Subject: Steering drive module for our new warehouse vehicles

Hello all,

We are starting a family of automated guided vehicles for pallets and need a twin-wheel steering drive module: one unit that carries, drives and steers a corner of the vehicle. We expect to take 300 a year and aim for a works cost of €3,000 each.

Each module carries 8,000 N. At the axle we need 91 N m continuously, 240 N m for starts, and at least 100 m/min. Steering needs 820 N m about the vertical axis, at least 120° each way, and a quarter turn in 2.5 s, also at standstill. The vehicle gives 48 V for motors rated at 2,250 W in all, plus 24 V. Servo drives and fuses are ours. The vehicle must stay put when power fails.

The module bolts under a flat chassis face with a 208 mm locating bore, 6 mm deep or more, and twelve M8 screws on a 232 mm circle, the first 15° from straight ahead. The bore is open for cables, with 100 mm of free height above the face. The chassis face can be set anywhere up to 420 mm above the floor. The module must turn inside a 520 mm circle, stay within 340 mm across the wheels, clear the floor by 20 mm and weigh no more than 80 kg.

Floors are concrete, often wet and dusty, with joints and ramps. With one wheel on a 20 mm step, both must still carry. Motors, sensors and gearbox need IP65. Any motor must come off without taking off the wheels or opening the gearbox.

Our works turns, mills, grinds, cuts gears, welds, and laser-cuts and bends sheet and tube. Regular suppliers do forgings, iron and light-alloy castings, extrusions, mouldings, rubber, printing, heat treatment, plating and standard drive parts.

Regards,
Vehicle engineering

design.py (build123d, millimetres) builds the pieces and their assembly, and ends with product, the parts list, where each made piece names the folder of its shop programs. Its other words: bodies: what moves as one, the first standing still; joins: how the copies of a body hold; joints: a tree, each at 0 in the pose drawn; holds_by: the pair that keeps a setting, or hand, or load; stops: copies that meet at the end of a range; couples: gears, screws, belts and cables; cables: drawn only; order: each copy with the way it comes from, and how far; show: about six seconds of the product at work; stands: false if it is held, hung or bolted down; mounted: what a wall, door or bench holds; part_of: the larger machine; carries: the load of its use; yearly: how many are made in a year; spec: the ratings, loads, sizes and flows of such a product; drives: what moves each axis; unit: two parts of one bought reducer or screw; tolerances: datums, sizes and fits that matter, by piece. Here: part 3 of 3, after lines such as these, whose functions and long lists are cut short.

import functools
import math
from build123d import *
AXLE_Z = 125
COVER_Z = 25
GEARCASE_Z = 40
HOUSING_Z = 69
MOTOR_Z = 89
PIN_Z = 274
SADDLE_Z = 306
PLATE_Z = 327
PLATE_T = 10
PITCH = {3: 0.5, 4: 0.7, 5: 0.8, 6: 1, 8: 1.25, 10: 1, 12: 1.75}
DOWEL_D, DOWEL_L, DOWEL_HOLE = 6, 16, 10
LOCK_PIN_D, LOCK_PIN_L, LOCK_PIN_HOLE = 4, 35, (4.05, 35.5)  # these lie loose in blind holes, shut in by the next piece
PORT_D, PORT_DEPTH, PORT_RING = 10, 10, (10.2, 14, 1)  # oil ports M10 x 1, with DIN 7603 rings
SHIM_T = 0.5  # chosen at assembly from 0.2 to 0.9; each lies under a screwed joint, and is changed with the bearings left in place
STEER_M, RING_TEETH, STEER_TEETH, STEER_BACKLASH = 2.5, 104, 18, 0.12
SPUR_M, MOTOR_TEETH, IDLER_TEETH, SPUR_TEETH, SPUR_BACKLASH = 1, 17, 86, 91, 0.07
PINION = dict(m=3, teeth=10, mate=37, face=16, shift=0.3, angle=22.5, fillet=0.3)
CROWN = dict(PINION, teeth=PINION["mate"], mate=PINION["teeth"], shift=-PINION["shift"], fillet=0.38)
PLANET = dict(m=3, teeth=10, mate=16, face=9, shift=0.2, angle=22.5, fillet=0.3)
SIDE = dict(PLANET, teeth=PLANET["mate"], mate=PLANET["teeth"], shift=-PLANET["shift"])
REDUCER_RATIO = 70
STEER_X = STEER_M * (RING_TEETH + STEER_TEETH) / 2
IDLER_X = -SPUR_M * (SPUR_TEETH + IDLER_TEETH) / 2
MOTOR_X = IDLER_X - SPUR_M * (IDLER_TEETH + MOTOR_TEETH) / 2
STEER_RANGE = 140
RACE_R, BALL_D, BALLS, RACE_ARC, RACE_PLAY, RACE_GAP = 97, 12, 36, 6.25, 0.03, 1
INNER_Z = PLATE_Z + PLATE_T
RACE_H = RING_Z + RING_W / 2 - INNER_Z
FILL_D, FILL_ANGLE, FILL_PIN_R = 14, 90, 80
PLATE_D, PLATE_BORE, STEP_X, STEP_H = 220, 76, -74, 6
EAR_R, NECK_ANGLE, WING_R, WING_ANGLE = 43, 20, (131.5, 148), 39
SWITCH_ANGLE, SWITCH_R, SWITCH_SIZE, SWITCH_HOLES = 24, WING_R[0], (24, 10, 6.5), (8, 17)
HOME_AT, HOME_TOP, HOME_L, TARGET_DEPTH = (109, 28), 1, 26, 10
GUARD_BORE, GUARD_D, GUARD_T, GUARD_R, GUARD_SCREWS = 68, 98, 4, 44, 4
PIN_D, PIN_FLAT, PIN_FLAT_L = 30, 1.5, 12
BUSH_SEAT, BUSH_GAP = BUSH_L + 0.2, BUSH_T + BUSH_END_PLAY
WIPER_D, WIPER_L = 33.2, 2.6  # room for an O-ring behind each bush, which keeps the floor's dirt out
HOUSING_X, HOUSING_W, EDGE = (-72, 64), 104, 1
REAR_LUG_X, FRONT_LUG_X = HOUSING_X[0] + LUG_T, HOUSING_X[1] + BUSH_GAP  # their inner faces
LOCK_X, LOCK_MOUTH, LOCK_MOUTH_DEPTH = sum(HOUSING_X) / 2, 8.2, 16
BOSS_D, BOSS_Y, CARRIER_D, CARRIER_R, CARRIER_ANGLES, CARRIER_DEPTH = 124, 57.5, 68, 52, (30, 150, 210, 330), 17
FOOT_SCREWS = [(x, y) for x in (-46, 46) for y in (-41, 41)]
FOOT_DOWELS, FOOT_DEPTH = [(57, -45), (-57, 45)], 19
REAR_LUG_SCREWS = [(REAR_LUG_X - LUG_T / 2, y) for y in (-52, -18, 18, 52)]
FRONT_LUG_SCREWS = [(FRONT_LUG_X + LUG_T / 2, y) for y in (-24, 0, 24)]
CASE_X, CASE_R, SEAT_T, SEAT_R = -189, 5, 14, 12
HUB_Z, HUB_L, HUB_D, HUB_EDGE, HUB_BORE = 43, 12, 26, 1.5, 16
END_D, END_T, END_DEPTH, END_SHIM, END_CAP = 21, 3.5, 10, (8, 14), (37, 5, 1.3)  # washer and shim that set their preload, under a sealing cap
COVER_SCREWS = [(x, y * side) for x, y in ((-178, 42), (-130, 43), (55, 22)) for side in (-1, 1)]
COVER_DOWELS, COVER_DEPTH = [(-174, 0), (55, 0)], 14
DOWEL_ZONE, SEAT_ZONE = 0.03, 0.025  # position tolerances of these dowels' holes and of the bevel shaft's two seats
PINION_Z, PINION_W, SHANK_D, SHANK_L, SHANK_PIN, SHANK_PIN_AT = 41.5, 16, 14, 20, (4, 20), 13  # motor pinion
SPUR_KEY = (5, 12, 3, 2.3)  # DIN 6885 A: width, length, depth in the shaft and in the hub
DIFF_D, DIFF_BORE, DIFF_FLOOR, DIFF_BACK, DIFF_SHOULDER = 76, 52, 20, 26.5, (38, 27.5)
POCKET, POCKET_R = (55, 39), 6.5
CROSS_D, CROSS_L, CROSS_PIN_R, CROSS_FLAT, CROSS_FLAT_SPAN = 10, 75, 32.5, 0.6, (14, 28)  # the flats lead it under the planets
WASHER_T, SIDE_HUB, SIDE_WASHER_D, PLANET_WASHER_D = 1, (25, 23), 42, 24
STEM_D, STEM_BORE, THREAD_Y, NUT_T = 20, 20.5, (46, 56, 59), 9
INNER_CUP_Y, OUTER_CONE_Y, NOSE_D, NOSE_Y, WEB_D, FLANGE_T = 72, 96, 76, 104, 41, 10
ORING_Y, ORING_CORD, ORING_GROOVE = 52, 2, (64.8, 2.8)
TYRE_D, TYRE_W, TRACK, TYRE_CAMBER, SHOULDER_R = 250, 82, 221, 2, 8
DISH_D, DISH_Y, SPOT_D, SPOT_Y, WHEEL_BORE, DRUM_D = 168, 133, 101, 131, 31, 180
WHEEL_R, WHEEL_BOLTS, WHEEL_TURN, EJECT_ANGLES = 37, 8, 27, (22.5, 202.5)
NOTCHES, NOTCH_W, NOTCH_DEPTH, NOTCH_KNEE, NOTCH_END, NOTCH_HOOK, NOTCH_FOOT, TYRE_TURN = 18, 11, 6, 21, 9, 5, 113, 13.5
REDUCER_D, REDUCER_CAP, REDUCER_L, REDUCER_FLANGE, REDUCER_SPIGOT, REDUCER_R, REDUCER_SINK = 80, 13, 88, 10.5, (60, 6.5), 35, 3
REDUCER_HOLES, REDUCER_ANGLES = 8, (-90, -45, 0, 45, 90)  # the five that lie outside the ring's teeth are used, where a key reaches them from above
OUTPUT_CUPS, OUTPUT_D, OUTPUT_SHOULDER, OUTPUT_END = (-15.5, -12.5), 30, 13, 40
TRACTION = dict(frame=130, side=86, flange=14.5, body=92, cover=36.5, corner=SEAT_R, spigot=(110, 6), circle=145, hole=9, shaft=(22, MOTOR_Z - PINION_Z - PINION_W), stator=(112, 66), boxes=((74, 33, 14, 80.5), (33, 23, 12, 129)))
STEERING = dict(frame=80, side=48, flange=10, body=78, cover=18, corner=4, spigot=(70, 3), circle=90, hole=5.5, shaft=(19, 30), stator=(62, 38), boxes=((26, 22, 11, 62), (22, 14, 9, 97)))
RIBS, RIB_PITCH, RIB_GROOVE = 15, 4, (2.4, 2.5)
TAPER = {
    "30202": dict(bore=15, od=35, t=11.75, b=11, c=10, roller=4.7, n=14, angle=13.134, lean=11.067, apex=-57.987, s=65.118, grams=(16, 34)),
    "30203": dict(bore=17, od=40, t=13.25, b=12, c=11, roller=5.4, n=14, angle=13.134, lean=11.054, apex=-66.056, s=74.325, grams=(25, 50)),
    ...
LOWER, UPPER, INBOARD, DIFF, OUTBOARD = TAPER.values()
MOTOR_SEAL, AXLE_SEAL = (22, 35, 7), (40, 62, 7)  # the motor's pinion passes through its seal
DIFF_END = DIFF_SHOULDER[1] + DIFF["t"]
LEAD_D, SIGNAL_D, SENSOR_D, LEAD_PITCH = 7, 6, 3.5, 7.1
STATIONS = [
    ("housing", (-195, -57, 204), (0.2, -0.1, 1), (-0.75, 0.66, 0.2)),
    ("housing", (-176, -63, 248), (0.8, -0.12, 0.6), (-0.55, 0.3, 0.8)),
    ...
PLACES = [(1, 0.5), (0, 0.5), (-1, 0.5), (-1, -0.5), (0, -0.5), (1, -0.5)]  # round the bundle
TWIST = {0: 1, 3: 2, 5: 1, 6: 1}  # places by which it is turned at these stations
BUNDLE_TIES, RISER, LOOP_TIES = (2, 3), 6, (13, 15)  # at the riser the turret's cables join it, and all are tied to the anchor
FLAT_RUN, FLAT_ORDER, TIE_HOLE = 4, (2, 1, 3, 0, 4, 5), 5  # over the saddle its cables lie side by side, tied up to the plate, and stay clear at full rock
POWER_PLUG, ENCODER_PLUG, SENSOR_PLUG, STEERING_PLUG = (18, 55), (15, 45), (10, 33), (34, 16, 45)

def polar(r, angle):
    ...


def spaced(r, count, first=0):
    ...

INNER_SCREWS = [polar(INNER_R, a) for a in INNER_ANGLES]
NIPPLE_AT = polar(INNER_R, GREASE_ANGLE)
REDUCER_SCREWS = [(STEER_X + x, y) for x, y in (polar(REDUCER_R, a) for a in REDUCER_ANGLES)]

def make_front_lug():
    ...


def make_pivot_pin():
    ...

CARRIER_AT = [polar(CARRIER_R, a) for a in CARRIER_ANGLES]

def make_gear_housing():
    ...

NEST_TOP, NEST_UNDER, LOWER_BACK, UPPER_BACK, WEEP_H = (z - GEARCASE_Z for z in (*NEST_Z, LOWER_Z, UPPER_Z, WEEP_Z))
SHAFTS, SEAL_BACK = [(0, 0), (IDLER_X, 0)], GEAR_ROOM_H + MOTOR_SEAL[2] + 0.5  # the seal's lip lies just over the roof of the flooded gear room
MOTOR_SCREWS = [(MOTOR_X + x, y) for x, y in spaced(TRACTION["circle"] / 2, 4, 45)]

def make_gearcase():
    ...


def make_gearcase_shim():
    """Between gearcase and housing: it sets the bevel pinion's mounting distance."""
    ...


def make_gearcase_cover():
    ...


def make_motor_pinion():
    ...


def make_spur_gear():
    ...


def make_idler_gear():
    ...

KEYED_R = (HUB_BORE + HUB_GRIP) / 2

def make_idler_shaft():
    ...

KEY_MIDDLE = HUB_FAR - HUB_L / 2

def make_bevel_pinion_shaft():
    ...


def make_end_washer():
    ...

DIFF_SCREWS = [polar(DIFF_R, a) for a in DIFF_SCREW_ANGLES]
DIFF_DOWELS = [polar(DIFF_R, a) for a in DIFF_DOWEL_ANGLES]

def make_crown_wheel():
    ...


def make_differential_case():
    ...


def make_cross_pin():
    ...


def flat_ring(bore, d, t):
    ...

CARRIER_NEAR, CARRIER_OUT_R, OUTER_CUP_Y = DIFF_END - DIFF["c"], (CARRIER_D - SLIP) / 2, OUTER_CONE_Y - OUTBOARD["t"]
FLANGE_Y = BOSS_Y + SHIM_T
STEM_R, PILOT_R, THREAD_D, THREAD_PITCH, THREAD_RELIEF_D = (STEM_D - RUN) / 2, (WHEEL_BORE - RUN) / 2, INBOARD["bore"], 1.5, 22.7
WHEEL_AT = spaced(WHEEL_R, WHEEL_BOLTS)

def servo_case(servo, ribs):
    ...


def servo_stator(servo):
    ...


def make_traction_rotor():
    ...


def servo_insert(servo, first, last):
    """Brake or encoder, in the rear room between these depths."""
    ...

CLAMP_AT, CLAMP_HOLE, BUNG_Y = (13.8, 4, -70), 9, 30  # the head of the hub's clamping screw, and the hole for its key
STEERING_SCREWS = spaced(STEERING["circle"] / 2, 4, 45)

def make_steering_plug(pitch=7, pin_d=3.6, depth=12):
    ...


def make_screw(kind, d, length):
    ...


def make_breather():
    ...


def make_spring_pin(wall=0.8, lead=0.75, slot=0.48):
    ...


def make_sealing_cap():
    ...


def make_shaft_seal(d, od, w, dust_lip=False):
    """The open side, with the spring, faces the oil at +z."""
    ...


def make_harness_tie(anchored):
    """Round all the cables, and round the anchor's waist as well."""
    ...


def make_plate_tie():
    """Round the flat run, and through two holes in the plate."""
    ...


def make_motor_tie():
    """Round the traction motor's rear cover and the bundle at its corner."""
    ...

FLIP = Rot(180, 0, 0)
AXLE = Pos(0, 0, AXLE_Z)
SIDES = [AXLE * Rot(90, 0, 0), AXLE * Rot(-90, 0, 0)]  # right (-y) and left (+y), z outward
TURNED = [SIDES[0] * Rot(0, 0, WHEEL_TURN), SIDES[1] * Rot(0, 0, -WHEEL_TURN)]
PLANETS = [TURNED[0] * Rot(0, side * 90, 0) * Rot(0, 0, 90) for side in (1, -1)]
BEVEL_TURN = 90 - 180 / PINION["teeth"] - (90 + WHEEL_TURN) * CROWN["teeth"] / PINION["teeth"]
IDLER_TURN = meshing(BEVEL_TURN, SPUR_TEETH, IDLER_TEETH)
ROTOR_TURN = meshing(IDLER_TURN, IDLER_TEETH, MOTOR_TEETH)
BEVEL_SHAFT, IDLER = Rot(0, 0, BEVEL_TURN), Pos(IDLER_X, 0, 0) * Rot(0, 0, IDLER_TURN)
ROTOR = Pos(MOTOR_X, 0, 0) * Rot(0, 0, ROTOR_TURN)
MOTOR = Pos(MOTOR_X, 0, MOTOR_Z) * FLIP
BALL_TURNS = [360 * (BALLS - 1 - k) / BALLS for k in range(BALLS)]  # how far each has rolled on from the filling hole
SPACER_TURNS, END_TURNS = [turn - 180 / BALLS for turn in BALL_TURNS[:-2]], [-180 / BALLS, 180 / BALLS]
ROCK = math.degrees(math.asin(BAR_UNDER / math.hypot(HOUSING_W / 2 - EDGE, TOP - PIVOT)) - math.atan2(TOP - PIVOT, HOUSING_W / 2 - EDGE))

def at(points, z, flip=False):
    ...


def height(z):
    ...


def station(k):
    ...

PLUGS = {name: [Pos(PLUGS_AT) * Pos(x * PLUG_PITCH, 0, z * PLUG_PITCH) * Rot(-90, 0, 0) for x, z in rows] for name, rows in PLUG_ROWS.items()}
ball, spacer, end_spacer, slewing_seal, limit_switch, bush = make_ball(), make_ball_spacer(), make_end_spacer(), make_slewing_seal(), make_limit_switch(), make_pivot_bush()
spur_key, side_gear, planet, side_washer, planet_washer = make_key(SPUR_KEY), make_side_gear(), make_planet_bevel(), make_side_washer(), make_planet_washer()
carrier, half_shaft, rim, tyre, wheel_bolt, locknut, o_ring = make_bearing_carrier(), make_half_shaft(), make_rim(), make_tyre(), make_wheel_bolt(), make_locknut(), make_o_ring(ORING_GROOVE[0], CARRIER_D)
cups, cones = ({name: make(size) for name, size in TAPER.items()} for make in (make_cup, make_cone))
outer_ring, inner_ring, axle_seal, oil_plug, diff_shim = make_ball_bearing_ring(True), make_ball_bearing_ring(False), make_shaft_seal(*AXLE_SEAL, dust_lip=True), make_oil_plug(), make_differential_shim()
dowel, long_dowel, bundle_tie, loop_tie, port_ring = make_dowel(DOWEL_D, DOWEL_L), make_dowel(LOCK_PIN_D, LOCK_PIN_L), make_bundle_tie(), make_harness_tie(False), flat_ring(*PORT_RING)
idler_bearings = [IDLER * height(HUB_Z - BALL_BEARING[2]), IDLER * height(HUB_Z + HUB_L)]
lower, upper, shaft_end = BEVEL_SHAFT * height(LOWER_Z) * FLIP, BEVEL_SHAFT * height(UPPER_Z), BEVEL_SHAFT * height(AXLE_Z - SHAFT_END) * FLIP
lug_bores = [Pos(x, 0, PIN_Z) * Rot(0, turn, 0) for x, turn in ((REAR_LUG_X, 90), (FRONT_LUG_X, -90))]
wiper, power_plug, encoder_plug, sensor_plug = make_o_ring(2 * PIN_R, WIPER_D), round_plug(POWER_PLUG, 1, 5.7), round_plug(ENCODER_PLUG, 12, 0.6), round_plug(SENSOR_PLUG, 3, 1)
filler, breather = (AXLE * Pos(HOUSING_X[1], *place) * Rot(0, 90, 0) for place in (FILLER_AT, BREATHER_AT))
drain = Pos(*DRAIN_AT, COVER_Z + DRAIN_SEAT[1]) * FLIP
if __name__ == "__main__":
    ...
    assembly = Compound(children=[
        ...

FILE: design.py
        Pos(FRONT_LUG_X, 0, PIN_Z) * make_front_lug(),  # Front lug-1
        *[p * make_screw("ISO10642", 8, 25) for p in at(REAR_LUG_SCREWS + FRONT_LUG_SCREWS, INNER_Z)],  # Lug screw
        *[p * bush for p in lug_bores],  # Pivot bush
        *[p * height(-BUSH_SEAT - WIPER_L / 2) * wiper for p in lug_bores],  # Pivot O-ring
        Pos(HOUSING_X[0], 0, PIN_Z) * Rot(0, 90, 0) * make_pivot_pin(),  # Pivot pin-1
        Pos(LOCK_X, PIN_FLAT - PIN_D / 2 - 16, PIN_Z) * Rot(90, 0, 0) * make_screw("ISO4026", 8, 16),  # Pin lock screw-1
        AXLE * make_gear_housing(),  # Gear housing-1
        *[p * port_ring for p in (filler, drain, breather)],  # Sealing ring
        *[p * height(PORT_RING[2]) * oil_plug for p in (filler, drain)],  # Oil plug
        breather * height(PORT_RING[2]) * make_breather(),  # Breather-1
        height(HOUSING_Z - SHIM_T) * make_gearcase_shim(),  # Gearcase shim-1
        height(GEARCASE_Z) * make_gearcase(),  # Gearcase-1
        height(GEARCASE_Z) * make_gearcase_cover(),  # Gearcase cover-1
        *[p * dowel for p in at(COVER_DOWELS, GEARCASE_Z - DOWEL_L / 2) + at(FOOT_DOWELS, HOUSING_Z - DOWEL_L / 2)],  # Case dowel
        *[p * make_screw("ISO4762", 6, 20) for p in at(COVER_SCREWS, COVER_Z + 6.5, True)],  # Cover screw
        *[p * make_screw("ISO4762", 8, 50) for p in at(FOOT_SCREWS, COVER_Z + 8.5, True)],  # Gearcase screw
        MOTOR * servo_case(TRACTION, RIBS),  # Traction motor case-1
        MOTOR * servo_stator(TRACTION),  # Traction motor stator-1
        MOTOR * servo_insert(TRACTION, 0, 22),  # Traction motor brake-1
        MOTOR * servo_insert(TRACTION, 25, 36),  # Traction motor encoder-1
        ROTOR * height(MOTOR_Z) * FLIP * make_traction_rotor(),  # Traction motor rotor-1
        *[p * make_screw("ISO4762", 8, 25) for p in at(MOTOR_SCREWS, MOTOR_Z + TRACTION["flange"])],  # Traction motor screw
        Pos(MOTOR_X, 0, GEARCASE_Z + SEAL_BACK) * FLIP * make_shaft_seal(*MOTOR_SEAL),  # Motor seal-1
        ROTOR * height(PINION_Z) * make_motor_pinion(),  # Motor pinion-1
        ROTOR * height(PINION_Z + PINION_W + SHANK_PIN_AT) * Rot(0, 90, 0) * height(SHANK_PIN[1] / 2) * make_spring_pin(),  # Shank pin-1
        IDLER * height(HUB_Z) * make_idler_shaft(),  # Idler shaft-1
        IDLER * height(HUB_Z) * make_idler_gear(),  # Idler gear-1
        BEVEL_SHAFT * height(HUB_Z) * make_spur_gear(),  # Spur gear-1
        *[p * Pos(HUB_BORE / 2 - SPUR_KEY[2], 0, HUB_Z + HUB_L / 2) * Rot(0, 90, 0) * spur_key for p in (IDLER, BEVEL_SHAFT)],  # Spur key
        *[p * outer_ring for p in idler_bearings],  # Idler bearing outer ring
        *[p * inner_ring for p in idler_bearings],  # Idler bearing inner ring
        BEVEL_SHAFT * AXLE * FLIP * make_bevel_pinion_shaft(),  # Bevel pinion shaft-1
        lower * cups["30202"],  # Lower cup-1
        lower * cones["30202"],  # Lower cone-1
        shaft_end * flat_ring(*END_SHIM, SHIM_T),  # Pinion shim-1
        shaft_end * height(SHIM_T) * make_end_washer(),  # End washer-1
        shaft_end * height(SHIM_T + END_T) * make_screw("ISO10642", 5, 12),  # End screw-1
        height(COVER_Z) * make_sealing_cap(),  # Sealing cap-1
        upper * cups["30203"],  # Upper cup-1
        upper * cones["30203"],  # Upper cone-1
        TURNED[1] * make_crown_wheel(),  # Crown wheel-1
        TURNED[0] * make_differential_case(),  # Differential case-1
        *[TURNED[1] * p * make_screw("ISO10642", 6, 20) for p in at(DIFF_SCREWS, DIFF_BACK)],  # Crown screw
        *[TURNED[1] * p * dowel for p in at(DIFF_DOWELS, DIFF_FLOOR - DOWEL_HOLE)],  # Crown dowel
        PLANETS[0] * make_cross_pin(),  # Cross pin-1
        TURNED[0] * Pos(CROSS_PIN_R, 0, -DIFF_FLOOR) * long_dowel,  # Cross pin lock-1
        *[p * planet for p in PLANETS],  # Planet bevel
        *[p * height(POCKET[0] / 2 - WASHER_T) * planet_washer for p in PLANETS],  # Planet washer
        *[p * side_gear for p in TURNED],  # Side gear
        *[p * height(DIFF_FLOOR - WASHER_T) * side_washer for p in TURNED],  # Side washer
        *[p * height(DIFF_END) * FLIP * cups["32006"] for p in SIDES],  # Differential cup
        *[p * height(DIFF_END) * FLIP * cones["32006"] for p in SIDES],  # Differential cone
        *[p * height(BOSS_Y) * diff_shim for p in SIDES],  # Differential shim
        *[p * carrier for p in SIDES],  # Bearing carrier
        *[p * height(ORING_Y) * o_ring for p in SIDES],  # Carrier O-ring
        *[p * q * make_screw("ISO4762", 8, 25) for p in SIDES for q in at(CARRIER_AT, FLANGE_Y + FLANGE_T)],  # Carrier screw
        *[p * height(INNER_CUP_Y) * FLIP * cups["32005"] for p in SIDES],  # Inboard cup
        *[p * height(INNER_CUP_Y) * FLIP * cones["32005"] for p in SIDES],  # Inboard cone
        *[p * height(OUTER_CUP_Y) * cups["30206"] for p in SIDES],  # Outboard cup
        *[p * height(OUTER_CUP_Y) * cones["30206"] for p in SIDES],  # Outboard cone
        *[p * height(NOSE_Y) * FLIP * axle_seal for p in SIDES],  # Axle seal
        *[p * half_shaft for p in TURNED],  # Half shaft
        *[p * height(INNER_CUP_Y - INBOARD["t"] - NUT_T) * locknut for p in TURNED],  # Locknut
        *[p * rim for p in TURNED],  # Rim
        *[SIDES[0] * height(side * TRACK / 2) * Rot(0, 0, TYRE_TURN) * tyre for side in (1, -1)],  # Tyre
        *[p * q * wheel_bolt for p in TURNED for q in at(WHEEL_AT, SPOT_Y)],  # Wheel bolt
        *[station(k).location * bundle_tie for k in BUNDLE_TIES],  # Bundle tie
        station(RISER).location * make_harness_tie(True),  # Anchor tie-1
        *[station(k).location * loop_tie for k in LOOP_TIES],  # Loop tie
        Pos(MOTOR_X, 0, STATIONS[0][1][2]) * make_motor_tie(),  # Motor tie-1
        station(FLAT_RUN).location * make_plate_tie(),  # Plate tie-1
        *[p * power_plug for p in PLUGS["Harness plug"]],  # Harness plug
        *[p * encoder_plug for p in PLUGS["Encoder plug"]],  # Encoder plug
        PLUGS["Steering plug"][0] * make_steering_plug(),  # Steering plug-1
        *[p * sensor_plug for p in PLUGS["Sensor plug"]],  # Sensor plug
    ])


# ---------------------------------------------------------------- the product

STEEL, SHEET, CASE_STEEL, ALLOY, IRON, ALUMINIUM, BRONZE, ACETAL = "steel C45", "steel DC01", "case-hardening steel 16MnCr5", "alloy steel 42CrMo4", "ductile iron", "aluminium 6061-T6", "phosphor bronze", "acetal (POM)"
BLACK, CHAMPAGNE, NICKEL, PAINT, BRIGHT = "blackened steel", "#c4b2a0 paint", "#bfae9c nickel", "#1b1b1d paint", "ground steel"
MADE = {
    "Slewing gear ring": (ALLOY, BLACK), "Slewing inner ring": (ALLOY, BLACK), "Filling plug": (ALLOY, BLACK), "Ball spacer": (ACETAL, "white plastic"), "End spacer": (ACETAL, "white plastic"), "Stop block": (STEEL, BLACK),
    "Carrier plate": ("structural steel S355", BLACK), "Cable guard": (ACETAL, "black plastic"), "Cable anchor": (SHEET, "zinc steel"), "Mesh guard": (SHEET, "zinc steel"), "Steering pinion": (CASE_STEEL, "nickel"), "Pinion washer": (STEEL, "zinc steel"),
    "Rear lug": (STEEL, NICKEL), "Front lug": (STEEL, NICKEL), "Pivot pin": (ALLOY, "nickel"),
    "Gear housing": (IRON, PAINT), "Gearcase": (ALUMINIUM, PAINT), "Gearcase cover": (ALUMINIUM, PAINT), "Gearcase shim": (SHEET, "bright steel"), "Differential shim": (SHEET, "bright steel"), "End washer": (STEEL, "bright steel"),
    "Motor pinion": (CASE_STEEL, BRIGHT), "Idler gear": (CASE_STEEL, BRIGHT), "Spur gear": (CASE_STEEL, BRIGHT), "Idler shaft": (ALLOY, BRIGHT), "Bevel pinion shaft": (CASE_STEEL, BRIGHT), "Crown wheel": (CASE_STEEL, BRIGHT),
    "Differential case": (IRON, "cast iron"), "Cross pin": (CASE_STEEL, BRIGHT), "Side gear": (CASE_STEEL, BRIGHT), "Planet bevel": (CASE_STEEL, BRIGHT), "Side washer": (BRONZE, "bronze"), "Planet washer": (BRONZE, "bronze"),
    "Bearing carrier": (IRON, PAINT), "Half shaft": (ALLOY, BLACK), "Rim": (IRON, "#121214 paint"), "Tyre": ("rubber NR", "#55565a rubber"),
}


def bought(name, material, finish, grams, *threads):
    """threads: (male, d, pitch, from, to)"""
    return {"bought": name, "material": material, "finish": finish, "grams": grams, "threads": [dict(zip(("male", "d", "pitch", "from", "to"), thread)) for thread in threads]}


def taper(place, size):
    name = f"taper roller bearing {size}, {TAPER[size]['bore']} x {TAPER[size]['od']} x {TAPER[size]['t']}"
    return {f"{place} {ring}": bought(name, "bearing steel 100Cr6", BRIGHT, grams) for ring, grams in zip(("cup", "cone"), TAPER[size]["grams"])}


def copies(name, *numbers):
    """copies("Pin", 3) is Pin-1 to Pin-3; copies("Pin", 2, 3) is Pin-2 and Pin-3."""
    return [f"{name}-{k}" for k in range(numbers[0] if len(numbers) > 1 else 1, numbers[-1] + 1)]


TRACTION_NAME = "servo motor 130 frame, 48 V 1.5 kW, 5 N m, 3000 rpm, IP65, with encoder, 24 V spring brake and its 22 mm shaft shortened and reamed 14 H7 for a shank pinion"
STEERING_NAME = "servo motor 80 frame, 48 V 750 W, 2.39 N m, 3000 rpm, IP65, with 1024 line encoder"
REDUCER_NAME = "heavy-duty helical planetary reducer 80 mm, two stages, 70:1, 145 N m rated, 260 peak, 12 kN radial on two taper roller bearings, splined shaft 25 x 1, clamping hub for a 19 mm shaft"
BOUGHT = {
    "Traction motor case": bought(TRACTION_NAME, "aluminium", PAINT, 1900),
    "Traction motor stator": bought(TRACTION_NAME, "electrical steel and copper", "copper", 2600),
    "Traction motor brake": bought(TRACTION_NAME, "steel", "zinc steel", 900),
    "Traction motor encoder": bought(TRACTION_NAME, "plastic", "green plastic", 80),
    "Traction motor rotor": bought(TRACTION_NAME, "steel", BRIGHT, 1500),
    "Steering motor case": bought(STEERING_NAME, "aluminium", "#2a2a2d paint", 700),
    "Steering motor stator": bought(STEERING_NAME, "electrical steel and copper", "copper", 950),
    "Steering motor encoder": bought(STEERING_NAME, "plastic", "green plastic", 50),
    "Steering motor rotor": bought(STEERING_NAME, "steel", BRIGHT, 600),
    "Reducer cap": bought(REDUCER_NAME, "steel", BLACK, 480, *[(False, 6, PITCH[6], [x, y, 0], [x, y, 1 - REDUCER_CAP]) for x, y in spaced(REDUCER_R, REDUCER_HOLES)]),

    "Reducer body": bought(REDUCER_NAME, "steel and aluminium", CHAMPAGNE, 1050, *[(False, 5, PITCH[5], [x, y, -REDUCER_L], [x, y, REDUCER_FLANGE - REDUCER_L]) for x, y in STEERING_SCREWS]),
    "Reducer output": bought(REDUCER_NAME, "steel", BRIGHT, 750, (False, 6, PITCH[6], [0, 0, OUTPUT_END], [0, 0, OUTPUT_END - 14])),
    "Reducer input": bought(REDUCER_NAME, "steel", BRIGHT, 170, (False, 4, PITCH[4], [CLAMP_AT[0], -0.5, CLAMP_AT[2]], [CLAMP_AT[0], -12, CLAMP_AT[2]])),
    **{f"Reducer {ring}": bought(REDUCER_NAME, "bearing steel 100Cr6", BRIGHT, grams) for ring, grams in zip(("cup", "cone"), DIFF["grams"])},
    "Reducer bung": bought("blanking bung for a 9 mm hole, nbr", "rubber", "black rubber", 0.5),
    "Limit switch": bought("flat inductive proximity switch 24 V, NPN normally open, shielded, 3 mm, IP67", "plastic", "black plastic", 8),
    "Home sensor": bought("inductive proximity sensor M8 x 1, 24 V, NPN normally open, 2 mm, IP67", "brass", "nickel", 10, (True, 8, 1, [0, 0, 0], [0, 0, -HOME_L])),
    "Sensor nut": {"bought": "ISO4035 M8x1"},
    "Ball": {"bought": f"BALL {BALL_D}"},
    "Slewing seal": bought("slewing ring lip seal strip 4.5 x 2, nbr", "rubber", "black rubber", 5),
    "Grease nipple": bought("straight cone-head lubricating nipple M6", "zinc steel", "zinc steel", 3.1, (True, 6, 1, [0, 0, -5.5], [0, 0, 0])),
    "Oil plug": bought("screw plug DIN908 M10x1, steel, hexagon socket 5", "mild steel S235", "zinc steel", 7.3, (True, PORT_D, PITCH[PORT_D], [0, 0, -1], [0, 0, -8])),
    "Sealing ring": bought("flat sealing ring DIN 7603 10 x 14 x 1, copper, for M10", "copper, annealed", "copper", 0.64),
    "Breather": bought("gearbox breather plug M10x1, with check valve", "brass", "brass", 15, (True, PORT_D, PITCH[PORT_D], [0, 0, -1], [0, 0, -8])),
    "Motor seal": bought("rotary shaft seal 22 x 35 x 7, type A, nbr", "rubber", "black rubber", 9),
    "Sealing cap": bought("gearbox sealing cap VK 37 x 5, nbr on steel", "rubber", "black rubber", 9),
    "Axle seal": bought("rotary shaft seal 40 x 62 x 7, type AS, nbr", "rubber", "black rubber", 27),
    "Carrier O-ring": {"bought": "ORING 64x2"},
    "Pivot O-ring": {"bought": "ORING 30x2"},
    "Pivot bush": bought("flanged composite bush 30 x 34 x 26, flange 42", "steel, lined with bronze and PTFE", "grey steel", 46),
    **{f"Idler bearing {ring} ring": bought("deep groove ball bearing 6202-2RS, 15 x 35 x 11, sealed and greased for life", "bearing steel 100Cr6", BRIGHT, grams) for ring, grams in (("outer", 25), ("inner", 20))},
    **taper("Lower", "30202"), **taper("Upper", "30203"), **taper("Inboard", "32005"), **taper("Differential", "32006"), **taper("Outboard", "30206"),
    "Pinion shim": bought("shim ring 8 x 14 x 0.5, steel, DIN 988", "steel", "bright steel", 0.4),
    "Locknut": bought("self-locking bearing locknut M25x1.5, 38 x 9, with a friction ring", "steel", BLACK, 36, (False, THREAD_D, THREAD_PITCH, [0, 0, 0], [0, 0, NUT_T])),
    "Spur key": bought("parallel key DIN6885 A 5 x 5 x 12, steel C45", STEEL, "bright steel", 2.1),
    "Shank pin": bought("slotted spring pin ISO 8752 4 x 20, heavy duty, 11.24 kN", "spring steel", BLACK, 1.2),
    **{name: {**bought("black nylon tie wrap 3.6 x 140", "pa66", "black plastic", 0.7), "flexible": True} for name in ("Plate tie", "Anchor tie", "Loop tie")},
    "Bundle tie": {**bought("black nylon tie wrap 4.8 x 160", "pa66", "black plastic", 1), "flexible": True},
    "Motor tie": {**bought("black nylon tie wrap 4.8 x 550", "pa66", "black plastic", 3), "flexible": True},
    "Harness plug": bought("keyed single-pole battery plug, 5.7 mm contact, 120 A continuous, for 10 to 25 mm2, IP67", "PA6-GF30", "black plastic", 28),
    "Steering plug": bought("keyed flat power plug, 4 poles of 40 A, 60 V, IP67", "PA6-GF30", "black plastic", 26),
    "Encoder plug": bought("moulded circular cable plug M12 A, 12 pins, screened, straight, 30 V, 1.5 A", "TPU and brass", "black plastic", 16),
    "Sensor plug": bought("moulded circular cable plug M8 A, 3 pins, straight, 60 V, 3 A", "TPU and brass", "black plastic", 6),
    "Wheel bolt": bought("hex flange bolt M8 x 25, class 10.9, zinc plated, DIN 6921", "steel, class 10.9", "zinc steel", 19, (True, 8, PITCH[8], [0, 0, -2.5], [0, 0, -25])),
    **{name: bought(f"hardened dowel pin {DOWEL_D} m6 x {DOWEL_L}, steel, ISO 8734", "hardened steel, 60 HRC", BRIGHT, 3.55) for name in ("Block dowel", "Plate dowel", "Case dowel", "Crown dowel")},
    **{name: bought(f"hardened dowel pin {LOCK_PIN_D} m6 x {LOCK_PIN_L}, steel, ISO 8734", "hardened steel, 60 HRC", BRIGHT, 3.45) for name in ("Plug pin", "Cross pin lock")},
    # Class 10.9 or better; every screw goes in with medium-strength thread locker.
    **{name: {"bought": size, "finish": BLACK} for name, size in {
        "Block screw": "ISO4762 M6x16", "Home target": "ISO4762 M5x8", "Ring screw": "ISO4762 M6x16", "Guard screw": "ISO4762 M4x12", "Mesh screw": "ISO4762 M4x10", "Clamping screw": "ISO4762 M4x12", "Switch screw": "ISO10642 M3x12", "Reducer screw": "ISO4762 M6x16",
        "Steering motor screw": "ISO4762 M5x20", "Pinion screw": "ISO10642 M6x16", "Lug screw": "ISO10642 M8x25", "Pin lock screw": "ISO4026 M8x16", "Cover screw": "ISO4762 M6x20", "Gearcase screw": "ISO4762 M8x50",
        "Traction motor screw": "ISO4762 M8x25", "End screw": "ISO10642 M5x12", "Crown screw": "ISO10642 M6x20", "Carrier screw": "ISO4762 M8x25"}.items()},
}
PIECES = {**{name: {"folder": name.lower().replace(" ", "_"), "material": material, "finish": finish} for name, (material, finish) in MADE.items()}, **BOUGHT}
PIECES["Carrier plate"]["threads"] = [{"male": False, "d": d, "pitch": 1, "from": [*point, 0], "to": [*point, PLATE_T]} for d, point in ((8, HOME_AT), (6, NIPPLE_AT))]
BEVEL_RATIO, RING_RATIO = CROWN["teeth"] / PINION["teeth"], RING_TEETH / STEER_TEETH
PLUG_COPIES = {f"{name}-{k + 1}": place for name, places in PLUGS.items() for k, place in enumerate(places)}
STEERING_FIXED = ["Steering motor case-1", "Steering motor stator-1", "Steering motor encoder-1"]
TRACTION_FIXED = ["Traction motor case-1", "Traction motor stator-1", "Traction motor brake-1", "Traction motor encoder-1"]
X, Y, Z = [1, 0, 0], [0, 1, 0], [0, 0, 1]
PLANET_AXIS = [math.cos(math.radians(WHEEL_TURN)), 0, math.sin(math.radians(WHEEL_TURN))]
OUT = {1: [0, -1, 0], 2: Y}


def times(k, way):
    return [k * v for v in way]


def put(names, way, travel):
    return {"put": [names] if isinstance(names, str) else names, "from": way, "travel": travel}


def first(*names):
    return {"put": list(names)}


def fed(name, turn):
    """In through the filling hole, and on round the race."""
    return {**put(name, [*polar(-1, FILL_ANGLE), 0], 45), "turn": {"at": [0, 0, 0], "axis": Z, "angle": turn}}


def wheel_body(k):
    return [f"{name}-{k}" for name in ("Half shaft", "Side gear", "Inboard cone", "Outboard cone", "Locknut", "Rim", "Tyre")] + copies("Wheel bolt", WHEEL_BOLTS * (k - 1) + 1, WHEEL_BOLTS * k)


def hub_steps(k):
    out, inward = OUT[k], times(-1, OUT[k])
    return [
        {"group": f"hub {k}", "steps": [
            first(f"Bearing carrier-{k}"), put(f"Outboard cup-{k}", out, 30), put(f"Inboard cup-{k}", inward, 45), put(f"Outboard cone-{k}", out, 30), put(f"Axle seal-{k}", out, 12),
            put(f"Half shaft-{k}", out, 100), put(f"Inboard cone-{k}", inward, 65), put(f"Locknut-{k}", inward, 50), put(f"Differential cup-{k}", inward, 40), put(f"Differential shim-{k}", inward, 40),
            {"put": [f"Carrier O-ring-{k}"], "in_place": "opened"}]},  # stretched over the spigot
        put(f"@hub {k}", out, 55), put(copies("Carrier screw", len(CARRIER_AT) * (k - 1) + 1, len(CARRIER_AT) * k), out, 70)]


def wheel_steps(k):
    return [{"group": f"wheel {k}", "steps": [first(f"Rim-{k}"), {"put": [f"Tyre-{k}"], "in_place": "poured"}]}, put(f"@wheel {k}", OUT[k], 70), put(wheel_body(k)[-WHEEL_BOLTS:], OUT[k], 50)]


def plug_step(copy):
    """With its cable: in between saddle and plate, and up through the guard."""
    x, y, z = PLUG_COPIES[copy].position
    length = {"Harness": POWER_PLUG, "Encoder": ENCODER_PLUG, "Sensor": SENSOR_PLUG, "Steering": STEERING_PLUG}[copy.split()[0]][-1]
    return {"put": [copy], "path": [[0, -y - length / 2, 0], [3 - x, 0, 0], [0, 0, (SADDLE_Z + PLATE_Z) / 2 - z], [0, -PLATE_D, 0]]}


BELOW = times(-1, Z)
ORDER = [
    first("Slewing inner ring-1"), {"put": copies("Slewing seal", 2), "in_place": "wound"},  # each strip is pressed into its groove all round, and its ends are bonded
    put("Slewing gear ring-1", Z, 45),
    *[step for k in range(BALLS - 1) for step in [fed(f"Ball-{k + 1}", BALL_TURNS[k])] + [fed(f"Ball spacer-{k + 1}", turn) for turn in SPACER_TURNS[k:k + 1]]],
    *[fed(copy, turn) for copy, turn in zip(copies("End spacer", 2), END_TURNS)], put(f"Ball-{BALLS}", [*polar(-1, FILL_ANGLE), 0], 45),
    put("Filling plug-1", [*polar(-1, FILL_ANGLE), 0], 35), put("Plug pin-1", BELOW, 40),
    {"group": "stop", "steps": [first("Stop block-1"), put(copies("Block dowel", 2), Z, 15)]}, put("@stop", BELOW, 20), put([*copies("Block screw", 2), "Home target-1"], BELOW, 25),
    {"group": "plate", "steps": [
        first("Carrier plate-1"), put(copies("Plate dowel", 2), Z, 15), put(copies("Plate dowel", 3, 6), BELOW, 15),
        {"group": "rear lug", "steps": [first("Rear lug-1"), put("Pivot O-ring-1", X, 30), put("Pivot bush-1", X, 30)]}, put("@rear lug", BELOW, 20),
        {"group": "front lug", "steps": [first("Front lug-1"), put("Pivot O-ring-2", times(-1, X), 40), put("Pivot bush-2", times(-1, X), 40)]}, put("@front lug", BELOW, 20),
        put(copies("Lug screw", 7), Z, 30), put("Cable guard-1", Z, 15), put("Cable anchor-1", Z, 10), put(copies("Guard screw", GUARD_SCREWS), Z, 20),
        put(copies("Limit switch", 2), Z, 10), put(copies("Switch screw", 4), Z, 20), put("Home sensor-1", BELOW, 20), put("Sensor nut-1", BELOW, 20), put("Grease nipple-1", BELOW, 15)]},
    put("@plate", BELOW, 45), put(copies("Ring screw", len(INNER_SCREWS)), BELOW, 25),
    {"group": "gearmotor", "steps": [
        first("Reducer cap-1", "Reducer body-1", "Reducer output-1", "Reducer input-1", *copies("Reducer cup", 2), *copies("Reducer cone", 2)), put([*STEERING_FIXED, "Steering motor rotor-1"], BELOW, 40),
        put(copies("Steering motor screw", 4), BELOW, 110), put("Clamping screw-1", Y, 55), put("Reducer bung-1", Y, 15)]},
    put("@gearmotor", BELOW, 45), put(copies("Reducer screw", len(REDUCER_SCREWS)), Z, 50),
    put("Steering pinion-1", Z, 50), put("Pinion washer-1", Z, 15), put("Pinion screw-1", Z, 25),
    put("Mesh guard-1", X, 80), put(copies("Mesh screw", 2), Z, 20),
    {"group": "axle", "steps": [
        first("Gear housing-1"), put(["Sealing ring-1", "Sealing ring-3"], X, 10), put(["Oil plug-1", "Breather-1"], X, 20),
        {"group": "differential", "steps": [
            first("Differential case-1"), put("Side washer-1", Y, 45), put("Side gear-1", Y, 50), put(copies("Planet bevel", 2), Y, 45), put(copies("Planet washer", 2), Y, 40),
            put("Cross pin-1", PLANET_AXIS, 80), put(["Cross pin lock-1", *copies("Crown dowel", 2)], Y, 35), put("Side gear-2", Y, 20), put("Side washer-2", Y, 10),
            put("Crown wheel-1", Y, 20), put(copies("Crown screw", 4), Y, 25), put("Differential cone-1", OUT[1], 20), put("Differential cone-2", OUT[2], 20)]},
        put("@differential", BELOW, 120), *hub_steps(1), *hub_steps(2),
        # Anaerobic flange sealant closes the gearcase's two flat joints, on both faces of the shim; it has no thickness and isn't drawn
        {"group": "gearcase", "steps": [
            first("Gearcase-1"), put([*copies("Case dowel", 3, 4), "Upper cup-1"], Z, 20), put([*copies("Case dowel", 2), "Motor seal-1"], BELOW, 30),
            {"group": "idler", "steps": [
                first("Idler shaft-1"), put("Spur key-1", [*polar(1, IDLER_TURN), 0], 10), put("Idler gear-1", BELOW, 30),
                put(["Idler bearing outer ring-1", "Idler bearing inner ring-1"], BELOW, 15), put(["Idler bearing outer ring-2", "Idler bearing inner ring-2"], Z, 15)]},
            put("@idler", BELOW, 30),
            {"group": "bevel shaft", "steps": [first("Bevel pinion shaft-1"), put("Upper cone-1", BELOW, 40), put("Spur key-2", [*polar(1, BEVEL_TURN), 0], 10)]},
            put("@bevel shaft", Z, 50), put("Spur gear-1", BELOW, 30),
            {"group": "cover", "steps": [first("Gearcase cover-1"), put("Lower cup-1", BELOW, 20), put("Sealing ring-2", BELOW, 10), put("Oil plug-2", BELOW, 20)]},
            put("@cover", BELOW, 20), put(copies("Cover screw", 6), BELOW, 30),
            put("Lower cone-1", BELOW, 20), put("Pinion shim-1", BELOW, 10), put("End washer-1", BELOW, 10), put("End screw-1", BELOW, 20), put("Sealing cap-1", BELOW, 10), put("Gearcase shim-1", Z, 25)]},
        put("@gearcase", BELOW, 40), put(copies("Gearcase screw", 4), BELOW, 60),
        {"group": "traction motor", "steps": [first(*TRACTION_FIXED, "Traction motor rotor-1"), put("Motor pinion-1", BELOW, 40), put("Shank pin-1", [*polar(1, ROTOR_TURN), 0], 25)]},
        put("@traction motor", Z, 60), put(copies("Traction motor screw", 4), Z, 160)]},
    put("@axle", BELOW, 190), put("Pivot pin-1", times(-1, X), 175), put("Pin lock screw-1", OUT[1], 45),
    *[plug_step(copy) for copy in PLUG_COPIES],
    {"put": [*copies("Bundle tie", 2), "Motor tie-1", "Plate tie-1", "Anchor tie-1", *copies("Loop tie", 2)], "in_place": "tied"}, *wheel_steps(1), *wheel_steps(2),
]


def at_station(k, across, deep):
    """A cable's point, so many cables off the bundle's middle."""
    return [STATIONS[k][0], list(station(k).from_local_coords((across * LEAD_PITCH, deep * LEAD_PITCH, 0))), list(station(k).z_dir)]


def in_bundle(place, first=0):
    spot = lambda k: (FLAT_ORDER.index(place) - (len(PLACES) - 1) / 2, 0) if k == FLAT_RUN else PLACES[(place + TWIST.get(k, 0)) % len(PLACES)]
    return [at_station(k, *spot(k)) for k in range(first, len(STATIONS))]


def beside_bundle(across, deep):
    return [at_station(k, across, deep) for k in range(RISER, len(STATIONS))]


def cable(d, colour, body, points, rest, plug):
    return {"d": d, "finish": f"{colour} plastic", "through": [[body, list(point), list(way)] for point, way in points] + rest + [["ring", list(PLUG_COPIES[plug].position), Y]]}


def sensor_cable(side, place, plug):
    """Out of the switch's tail, over the wing's tip and back under the plate."""
    turn, r = side * SWITCH_ANGLE, SWITCH_R + SWITCH_SIZE[0] - 3
    return cable(SENSOR_D, "black", "turret", [
        ((*polar(r, turn + side * 1.9), INNER_Z + 2), (*polar(1, turn + side * 95), 0)), ((*polar(r - 6, side * WING_ANGLE), INNER_Z + 3), (*polar(1, side * (WING_ANGLE + 110)), -0.25)),
        ((92, side * 100, PLATE_Z), (-0.7, -side * 0.5, -0.55)), ((60, side * 68, PLATE_Z - 8), (-0.75, -side * 0.65, 0)), ((32, side * 40, PLATE_Z - 8), (-0.6, -side * 0.8, 0))], beside_bundle(*place), plug)


BOX_X = MOTOR_X - TRACTION["frame"] / 2
POWER_Z, SIGNAL_Z = (MOTOR_Z + z - high / 2 for _, high, _, z in TRACTION["boxes"])
STEER_POWER_Z, STEER_SIGNAL_Z = (PLATE_Z - REDUCER_L - z + high / 2 for _, high, _, z in STEERING["boxes"])
STEER_BOX_Y = STEERING["frame"] / 2 + 4
CABLES = [
    cable(LEAD_D, "#c8241c", "housing", [((BOX_X - 6, 6, POWER_Z), (-0.35, -0.75, -0.55)), ((BOX_X - 16, -27, POWER_Z - 2), (0, -0.9, 0.45))], in_bundle(5), "Harness plug-1"),
    cable(LEAD_D, "#ddd8cc", "housing", [((BOX_X - 5, 22, POWER_Z), (-0.15, -0.6, -0.8)), ((BOX_X - 10, -20, POWER_Z - 16), (0, -1, 0.1)), ((BOX_X - 3, -55, POWER_Z + 12), (0.25, -0.35, 0.9))], in_bundle(1), "Harness plug-3"),
    cable(LEAD_D, "black", "housing", [((BOX_X - 5, -8, POWER_Z), (-0.1, -0.85, -0.5)), ((BOX_X - 5, -43, POWER_Z + 4), (0.15, -0.6, 0.8))], in_bundle(4), "Harness plug-2"),
    cable(LEAD_D, "#b5bd2e", "housing", [((BOX_X - 4, -20, POWER_Z), (0, -0.85, -0.5)), ((BOX_X + 4, -57, POWER_Z + 2), (0.35, -0.5, 0.8))], in_bundle(2), "Harness plug-4"),
    cable(SIGNAL_D, "black", "housing", [((BOX_X - 5, 0, SIGNAL_Z), (-0.55, 0, -0.85)), ((BOX_X - 19, -21, SIGNAL_Z - 37), (0, -1, -0.25)), ((BOX_X - 7, -47, SIGNAL_Z - 24), (0.45, -0.3, 0.85))], in_bundle(0), "Encoder plug-1"),
    cable(SIGNAL_D - 1, "black", "housing", [((BOX_X - 4, -31, POWER_Z), (0.15, -0.95, -0.25)), ((BOX_X + 9, -50, POWER_Z + 16), (0.2, -0.3, 0.9)), ((BOX_X + 13, -54, POWER_Z + 50), (0.1, -0.1, 1)),
                                             ((BOX_X + 20, -60.5, POWER_Z + 80), (0.35, -0.05, 0.93)), ((BOX_X + 40, -61, POWER_Z + 95), (0.92, 0, 0.38))], in_bundle(3, 2), "Sensor plug-1"),
    cable(LEAD_D, "black", "turret", [((STEER_X, STEER_BOX_Y, STEER_POWER_Z), (0, 0.25, 1)), ((132, 52, 262), (-0.7, 0.1, 0.7)), ((62, 70, 292), (-0.88, 0.15, 0.45)), ((14, 50, 322), (-0.4, -0.92, 0)), ((5, 27, 323), (-0.25, -0.93, 0.25))],
          beside_bundle(-0.5, -1.4), "Steering plug-1"),
    cable(SIGNAL_D, "black", "turret", [((STEER_X, STEER_BOX_Y, STEER_SIGNAL_Z), (0, 0.7, 0.7)), ((STEER_X + 2, 56, 195), (-0.1, 0, 1)), ((132, 59, 262), (-0.7, 0.1, 0.7)), ((52, 77, 294), (-0.92, 0.05, 0.4)),
                                        ((2, 50, 322), (-0.3, -0.95, 0)), ((-4, 27, 323), (-0.2, -0.95, 0.25))], beside_bundle(0.5, -1.4), "Encoder plug-2"),
    sensor_cable(-1, (-1.8, 0.4), "Sensor plug-2"), sensor_cable(1, (-1.8, -0.9), "Sensor plug-3"),
    cable(SENSOR_D, "black", "turret", [((*HOME_AT, INNER_Z + HOME_TOP - HOME_L), (0, 0.15, -1)), ((100, 46, 299), (-0.7, 0.7, 0)), ((62, 45, 318), (-0.9, -0.2, 0.25)), ((36, 22, 319), (-0.7, -0.7, 0.1))],
          beside_bundle(-1.8, -0.25), "Sensor plug-4"),
]


def case_half(dowel_z, seat_z):
    """Gearcase and cover are bored apart: each has its cup's seat placed from the joint and the two dowel holes."""
    joint, dowels = [IDLER_X / 2, HOUSING_W / 2 - CASE_R, 0], [[*p, dowel_z] for p in COVER_DOWELS]
    return {"general": "ISO 2768-mK", "datums": [joint, *dowels],
            "features": [*[{"at": p, "size": "H7", "position": DOWEL_ZONE} for p in dowels], {"at": [0, 0, seat_z], "size": "H7", "position": SEAT_ZONE}]}


TOLERANCES = {
    "Gearcase": case_half(DOWEL_HOLE / 2, UPPER_BACK + UPPER["c"] / 2),
    "Gearcase cover": case_half(-DOWEL_HOLE / 2, LOWER_BACK - LOWER["c"] / 2),
    "Bevel pinion shaft": {"features": [{"at": [-KEYED_R, 0, KEY_MIDDLE], "size": "js5", "ra": 0.4}]},
    "Spur gear": {"features": [{"at": [-HUB_BORE / 2, 0, HUB_L / 2], "size": "H6", "ra": 0.4}]},
}

product = {
    "name": "AGV steering drive wheel module",
    "yearly": 300,
    "part_of": "automated guided vehicle",
    "stands": False,
    "mounted": ["Slewing gear ring-1"],  # on the vehicle's chassis
    "pieces": PIECES,
    "bodies": {
        "ring": ["Slewing gear ring-1", "Stop block-1", *copies("Block screw", 2), *copies("Block dowel", 2), "Home target-1", *PLUG_COPIES, *copies("Loop tie", 2)],
        # Balls and spacers go round at half the turret's speed, and each taper bearing's rollers likewise; they are listed with their inner rings
        "turret": ["Slewing inner ring-1", *copies("Ball", BALLS), *copies("Ball spacer", BALLS - 2), *copies("End spacer", 2), "Filling plug-1", "Plug pin-1", *copies("Slewing seal", 2), "Grease nipple-1", "Carrier plate-1",
                   *copies("Ring screw", len(INNER_SCREWS)), *copies("Plate dowel", 6), "Cable guard-1", "Cable anchor-1", "Anchor tie-1", "Plate tie-1", *copies("Guard screw", GUARD_SCREWS), "Mesh guard-1", *copies("Mesh screw", 2), *copies("Limit switch", 2), *copies("Switch screw", 4), "Home sensor-1", "Sensor nut-1",
                   "Reducer cap-1", "Reducer body-1", "Reducer bung-1", *copies("Reducer cup", 2), *copies("Reducer screw", len(REDUCER_SCREWS)), *STEERING_FIXED, *copies("Steering motor screw", 4), "Rear lug-1", "Front lug-1", *copies("Lug screw", 7), *copies("Pivot bush", 2), *copies("Pivot O-ring", 2)],
        "steering pinion": ["Reducer output-1", *copies("Reducer cone", 2), "Steering pinion-1", "Pinion washer-1", "Pinion screw-1"],
        "steering rotor": ["Steering motor rotor-1", "Reducer input-1", "Clamping screw-1"],
        "housing": ["Gear housing-1", "Pivot pin-1", "Pin lock screw-1", *copies("Oil plug", 2), *copies("Sealing ring", 3), "Breather-1", "Gearcase-1", "Gearcase cover-1", *copies("Case dowel", 4), *copies("Cover screw", 6), *copies("Gearcase screw", 4),
                    *TRACTION_FIXED, *copies("Traction motor screw", 4), "Motor seal-1", "Lower cup-1", "Upper cup-1", "Sealing cap-1", "Gearcase shim-1", *copies("Bundle tie", 2), "Motor tie-1", *copies("Carrier screw", 2 * len(CARRIER_AT)),
                    *[copy for name in ("Idler bearing outer ring", "Bearing carrier", "Carrier O-ring", "Differential cup", "Differential shim", "Inboard cup", "Outboard cup", "Axle seal") for copy in copies(name, 2)]],
        "traction rotor": ["Traction motor rotor-1", "Motor pinion-1", "Shank pin-1"],
        "idler": ["Idler shaft-1", "Idler gear-1", "Spur key-1", *copies("Idler bearing inner ring", 2)],
        "bevel shaft": ["Bevel pinion shaft-1", "Spur gear-1", "Spur key-2", "Lower cone-1", "Upper cone-1", "Pinion shim-1", "End washer-1", "End screw-1"],
        "differential": ["Differential case-1", "Crown wheel-1", "Cross pin-1", "Cross pin lock-1", *copies("Crown screw", 4),
                         *[copy for name in ("Crown dowel", "Planet washer", "Side washer", "Differential cone") for copy in copies(name, 2)]],
        "planet 1": ["Planet bevel-1"],
        "planet 2": ["Planet bevel-2"],
        "right wheel": wheel_body(1),
        "left wheel": wheel_body(2),
    },
    "joins": [
        # Dowels, seals, bushes and bearings are drawn at their nominal sizes; a seal's rubber rim, a wrapped bush and a spring pin are sold a little larger than their seats
        *[[copy, "Stop block-1", "press"] for copy in copies("Block dowel", 2)], ["Reducer bung-1", "Reducer body-1", "press"],
        ["Pivot bush-1", "Rear lug-1", "press"], ["Pivot bush-2", "Front lug-1", "press"],
        *[[copy, "Carrier plate-1", "press"] for copy in copies("Plate dowel", 6)], *[[copy, "Gearcase-1", "press"] for copy in copies("Case dowel", 4)], *[[copy, "Differential case-1", "press"] for copy in copies("Crown dowel", 2)],
        ["Steering motor rotor-1", "Reducer input-1", "clamp"], ["Motor seal-1", "Gearcase-1", "press"], ["Sealing cap-1", "Gearcase cover-1", "press"],
        ["Motor pinion-1", "Traction motor rotor-1", "glue"], ["Shank pin-1", "Traction motor rotor-1", "press"],
        ["Upper cup-1", "Gearcase-1", "press"], ["Lower cup-1", "Gearcase cover-1", "press"], ["Upper cone-1", "Bevel pinion shaft-1", "press"], ["Lower cone-1", "Bevel pinion shaft-1", "press"],
        ["Idler gear-1", "Idler shaft-1", "press"], ["Spur gear-1", "Bevel pinion shaft-1", "press"], *[[copy, "Idler shaft-1", "press"] for copy in copies("Idler bearing inner ring", 2)],
        ["Differential cone-1", "Differential case-1", "press"], ["Differential cone-2", "Crown wheel-1", "press"],
        *[[f"{name}-{k}", f"Bearing carrier-{k}", "press"] for name in ("Differential cup", "Inboard cup", "Outboard cup", "Axle seal") for k in (1, 2)],
        *[[f"{name}-{k}", f"Half shaft-{k}", "press"] for name in ("Inboard cone", "Outboard cone") for k in (1, 2)],
        *[[f"Tyre-{k}", f"Rim-{k}", "overmould"] for k in (1, 2)], ["Motor tie-1", "Traction motor case-1", "tie"], ["Anchor tie-1", "Cable anchor-1", "tie"],
    ],
    "joints": [
        # The stop block trips a limit switch at 141 degrees each way, and meets the plate's neck at 145.
        {"name": "steering", "type": "hinge", "on": "ring", "moves": "turret", "at": [0, 0, INNER_Z + RACE_H], "axis": Z, "range": [-STEER_RANGE, STEER_RANGE]},
        {"name": "steering pinion", "type": "hinge", "on": "turret", "moves": "steering pinion", "at": [STEER_X, 0, PLATE_Z], "axis": Z},
        {"name": "steering rotor", "type": "hinge", "on": "turret", "moves": "steering rotor", "at": [STEER_X, 0, PLATE_Z - REDUCER_L], "axis": Z},
        {"name": "rocking", "type": "hinge", "on": "turret", "moves": "housing", "at": [0, 0, PIN_Z], "axis": X, "range": [-round(ROCK, 2), round(ROCK, 2)], "holds_by": "load"},
        {"name": "drive", "type": "hinge", "on": "housing", "moves": "differential", "at": [0, 0, AXLE_Z], "axis": Y},
        {"name": "bevel shaft", "type": "hinge", "on": "housing", "moves": "bevel shaft", "at": [0, 0, HUB_Z], "axis": Z},
        {"name": "idler", "type": "hinge", "on": "housing", "moves": "idler", "at": [IDLER_X, 0, HUB_Z], "axis": Z},
        {"name": "traction rotor", "type": "hinge", "on": "housing", "moves": "traction rotor", "at": [MOTOR_X, 0, MOTOR_Z], "axis": Z},
        # A wheel runs in its carrier's two bearings, in the housing; its turn is counted from the differential case, in which its side gear runs
        {"name": "right wheel", "type": "hinge", "on": "differential", "moves": "right wheel", "at": [0, -DIFF_FLOOR, AXLE_Z], "axis": Y},
        {"name": "left wheel", "type": "hinge", "on": "differential", "moves": "left wheel", "at": [0, DIFF_FLOOR, AXLE_Z], "axis": Y},
        *[{"name": f"planet {k}", "type": "hinge", "on": "differential", "moves": f"planet {k}", "at": [0, 0, AXLE_Z], "axis": times(way, PLANET_AXIS)} for k, way in ((1, 1), (2, -1))],
    ],
    "stops": [{"joint": "rocking", "at": side * round(ROCK, 2), "between": ["Gear housing-1", "Rear lug-1"]} for side in (-1, 1)],
    "couples": [
        {"follows": "steering pinion", "drive": "steering", "ratio": RING_RATIO, "between": ["Steering pinion-1", "Slewing gear ring-1"]},
        {"follows": "steering rotor", "drive": "steering pinion", "ratio": REDUCER_RATIO, "between": ["Reducer input-1", "Reducer output-1"], "unit": True},
        {"follows": "bevel shaft", "drive": "drive", "ratio": BEVEL_RATIO, "between": ["Bevel pinion shaft-1", "Crown wheel-1"]},
        {"follows": "idler", "drive": "bevel shaft", "ratio": -SPUR_TEETH / IDLER_TEETH, "between": ["Idler gear-1", "Spur gear-1"]},
        {"follows": "traction rotor", "drive": "idler", "ratio": -IDLER_TEETH / MOTOR_TEETH, "between": ["Motor pinion-1", "Idler gear-1"]},
        *[{"follows": f"planet {k}", "drive": "right wheel", "ratio": SIDE["teeth"] / PLANET["teeth"], "between": [f"Planet bevel-{k}", "Side gear-1"]} for k in (1, 2)],
        {"follows": "left wheel", "drive": "planet 1", "ratio": -PLANET["teeth"] / SIDE["teeth"], "between": ["Side gear-2", "Planet bevel-1"]},
    ],
    # Motor torque times ratio, less 15% in the steering gears and 8% in the traction gears. Steering works for seconds at a time, and its drive holds the current to 1.5 times the rated: the reducer gives 142 N m of its 145, and 213 of its 260.
    "drives": [
        {"joint": "steering", "by": ["Steering motor case-1", "Steering motor rotor-1"], "rated": 820, "peak": 1230, "speed": 44},
        {"joint": "drive", "by": ["Traction motor case-1", "Traction motor rotor-1"], "rated": 91, "peak": 270, "speed": 900, "brake": True},
    ],
    # Rails, both from the vehicle through its fuses and main contactor, which the stop button opens: 48 V for the two servo drives (traction 40 A, 120 at peak; steering 20 A, 30 at peak), 24 V 2 A for brake and sensors.
    # Traction drive: red, white and black phase leads and the green-yellow earth, 10 mm2 each, to the terminal box; its encoder input by the black cable to the signal outlet; its brake output, 24 V 0.8 A, by the thin black cable.
    # Steering drive: a four-core cable of 2.5 mm2 to the motor and a screened one to its encoder; its limit and home inputs by a three-core cable to each of the two switches and the home sensor.
    # Each motor's frame has its own earth core. Each traction lead ends in a 120 A plug, the steering cable in a 40 A one, the others in M12 and M8 plugs; drives, fuses, contactor and button belong to the vehicle.
    "cables": CABLES,
    "tolerances": TOLERANCES,
    "order": ORDER,
    "show": [
        {"move": {"drive": 360}, "seconds": 1.2, "steady": True},
        {"move": {"steering": STEER_RANGE, "right wheel": STEER_RANGE * TRACK / TYRE_D}, "seconds": 1.6},
        {"move": {"drive": 720, "rocking": 4}, "seconds": 1, "steady": True},
        {"move": {"steering": -45, "right wheel": -45 * TRACK / TYRE_D, "rocking": -4}, "seconds": 1.6},
        {"move": {"steering": 0, "right wheel": 0, "rocking": 0, "drive": 1080}, "seconds": 1},
    ],
    "carries": [{"on": copies("Tyre", 2), "newtons": 8000, "way": Z}],
    "spec": {"grams": 70000, "volts": 48, "watts": 2250, "ip": 65, "loads": [{"joint": "steering", "newton_metres": 820}, {"joint": "drive", "newton_metres": 91}]},
}
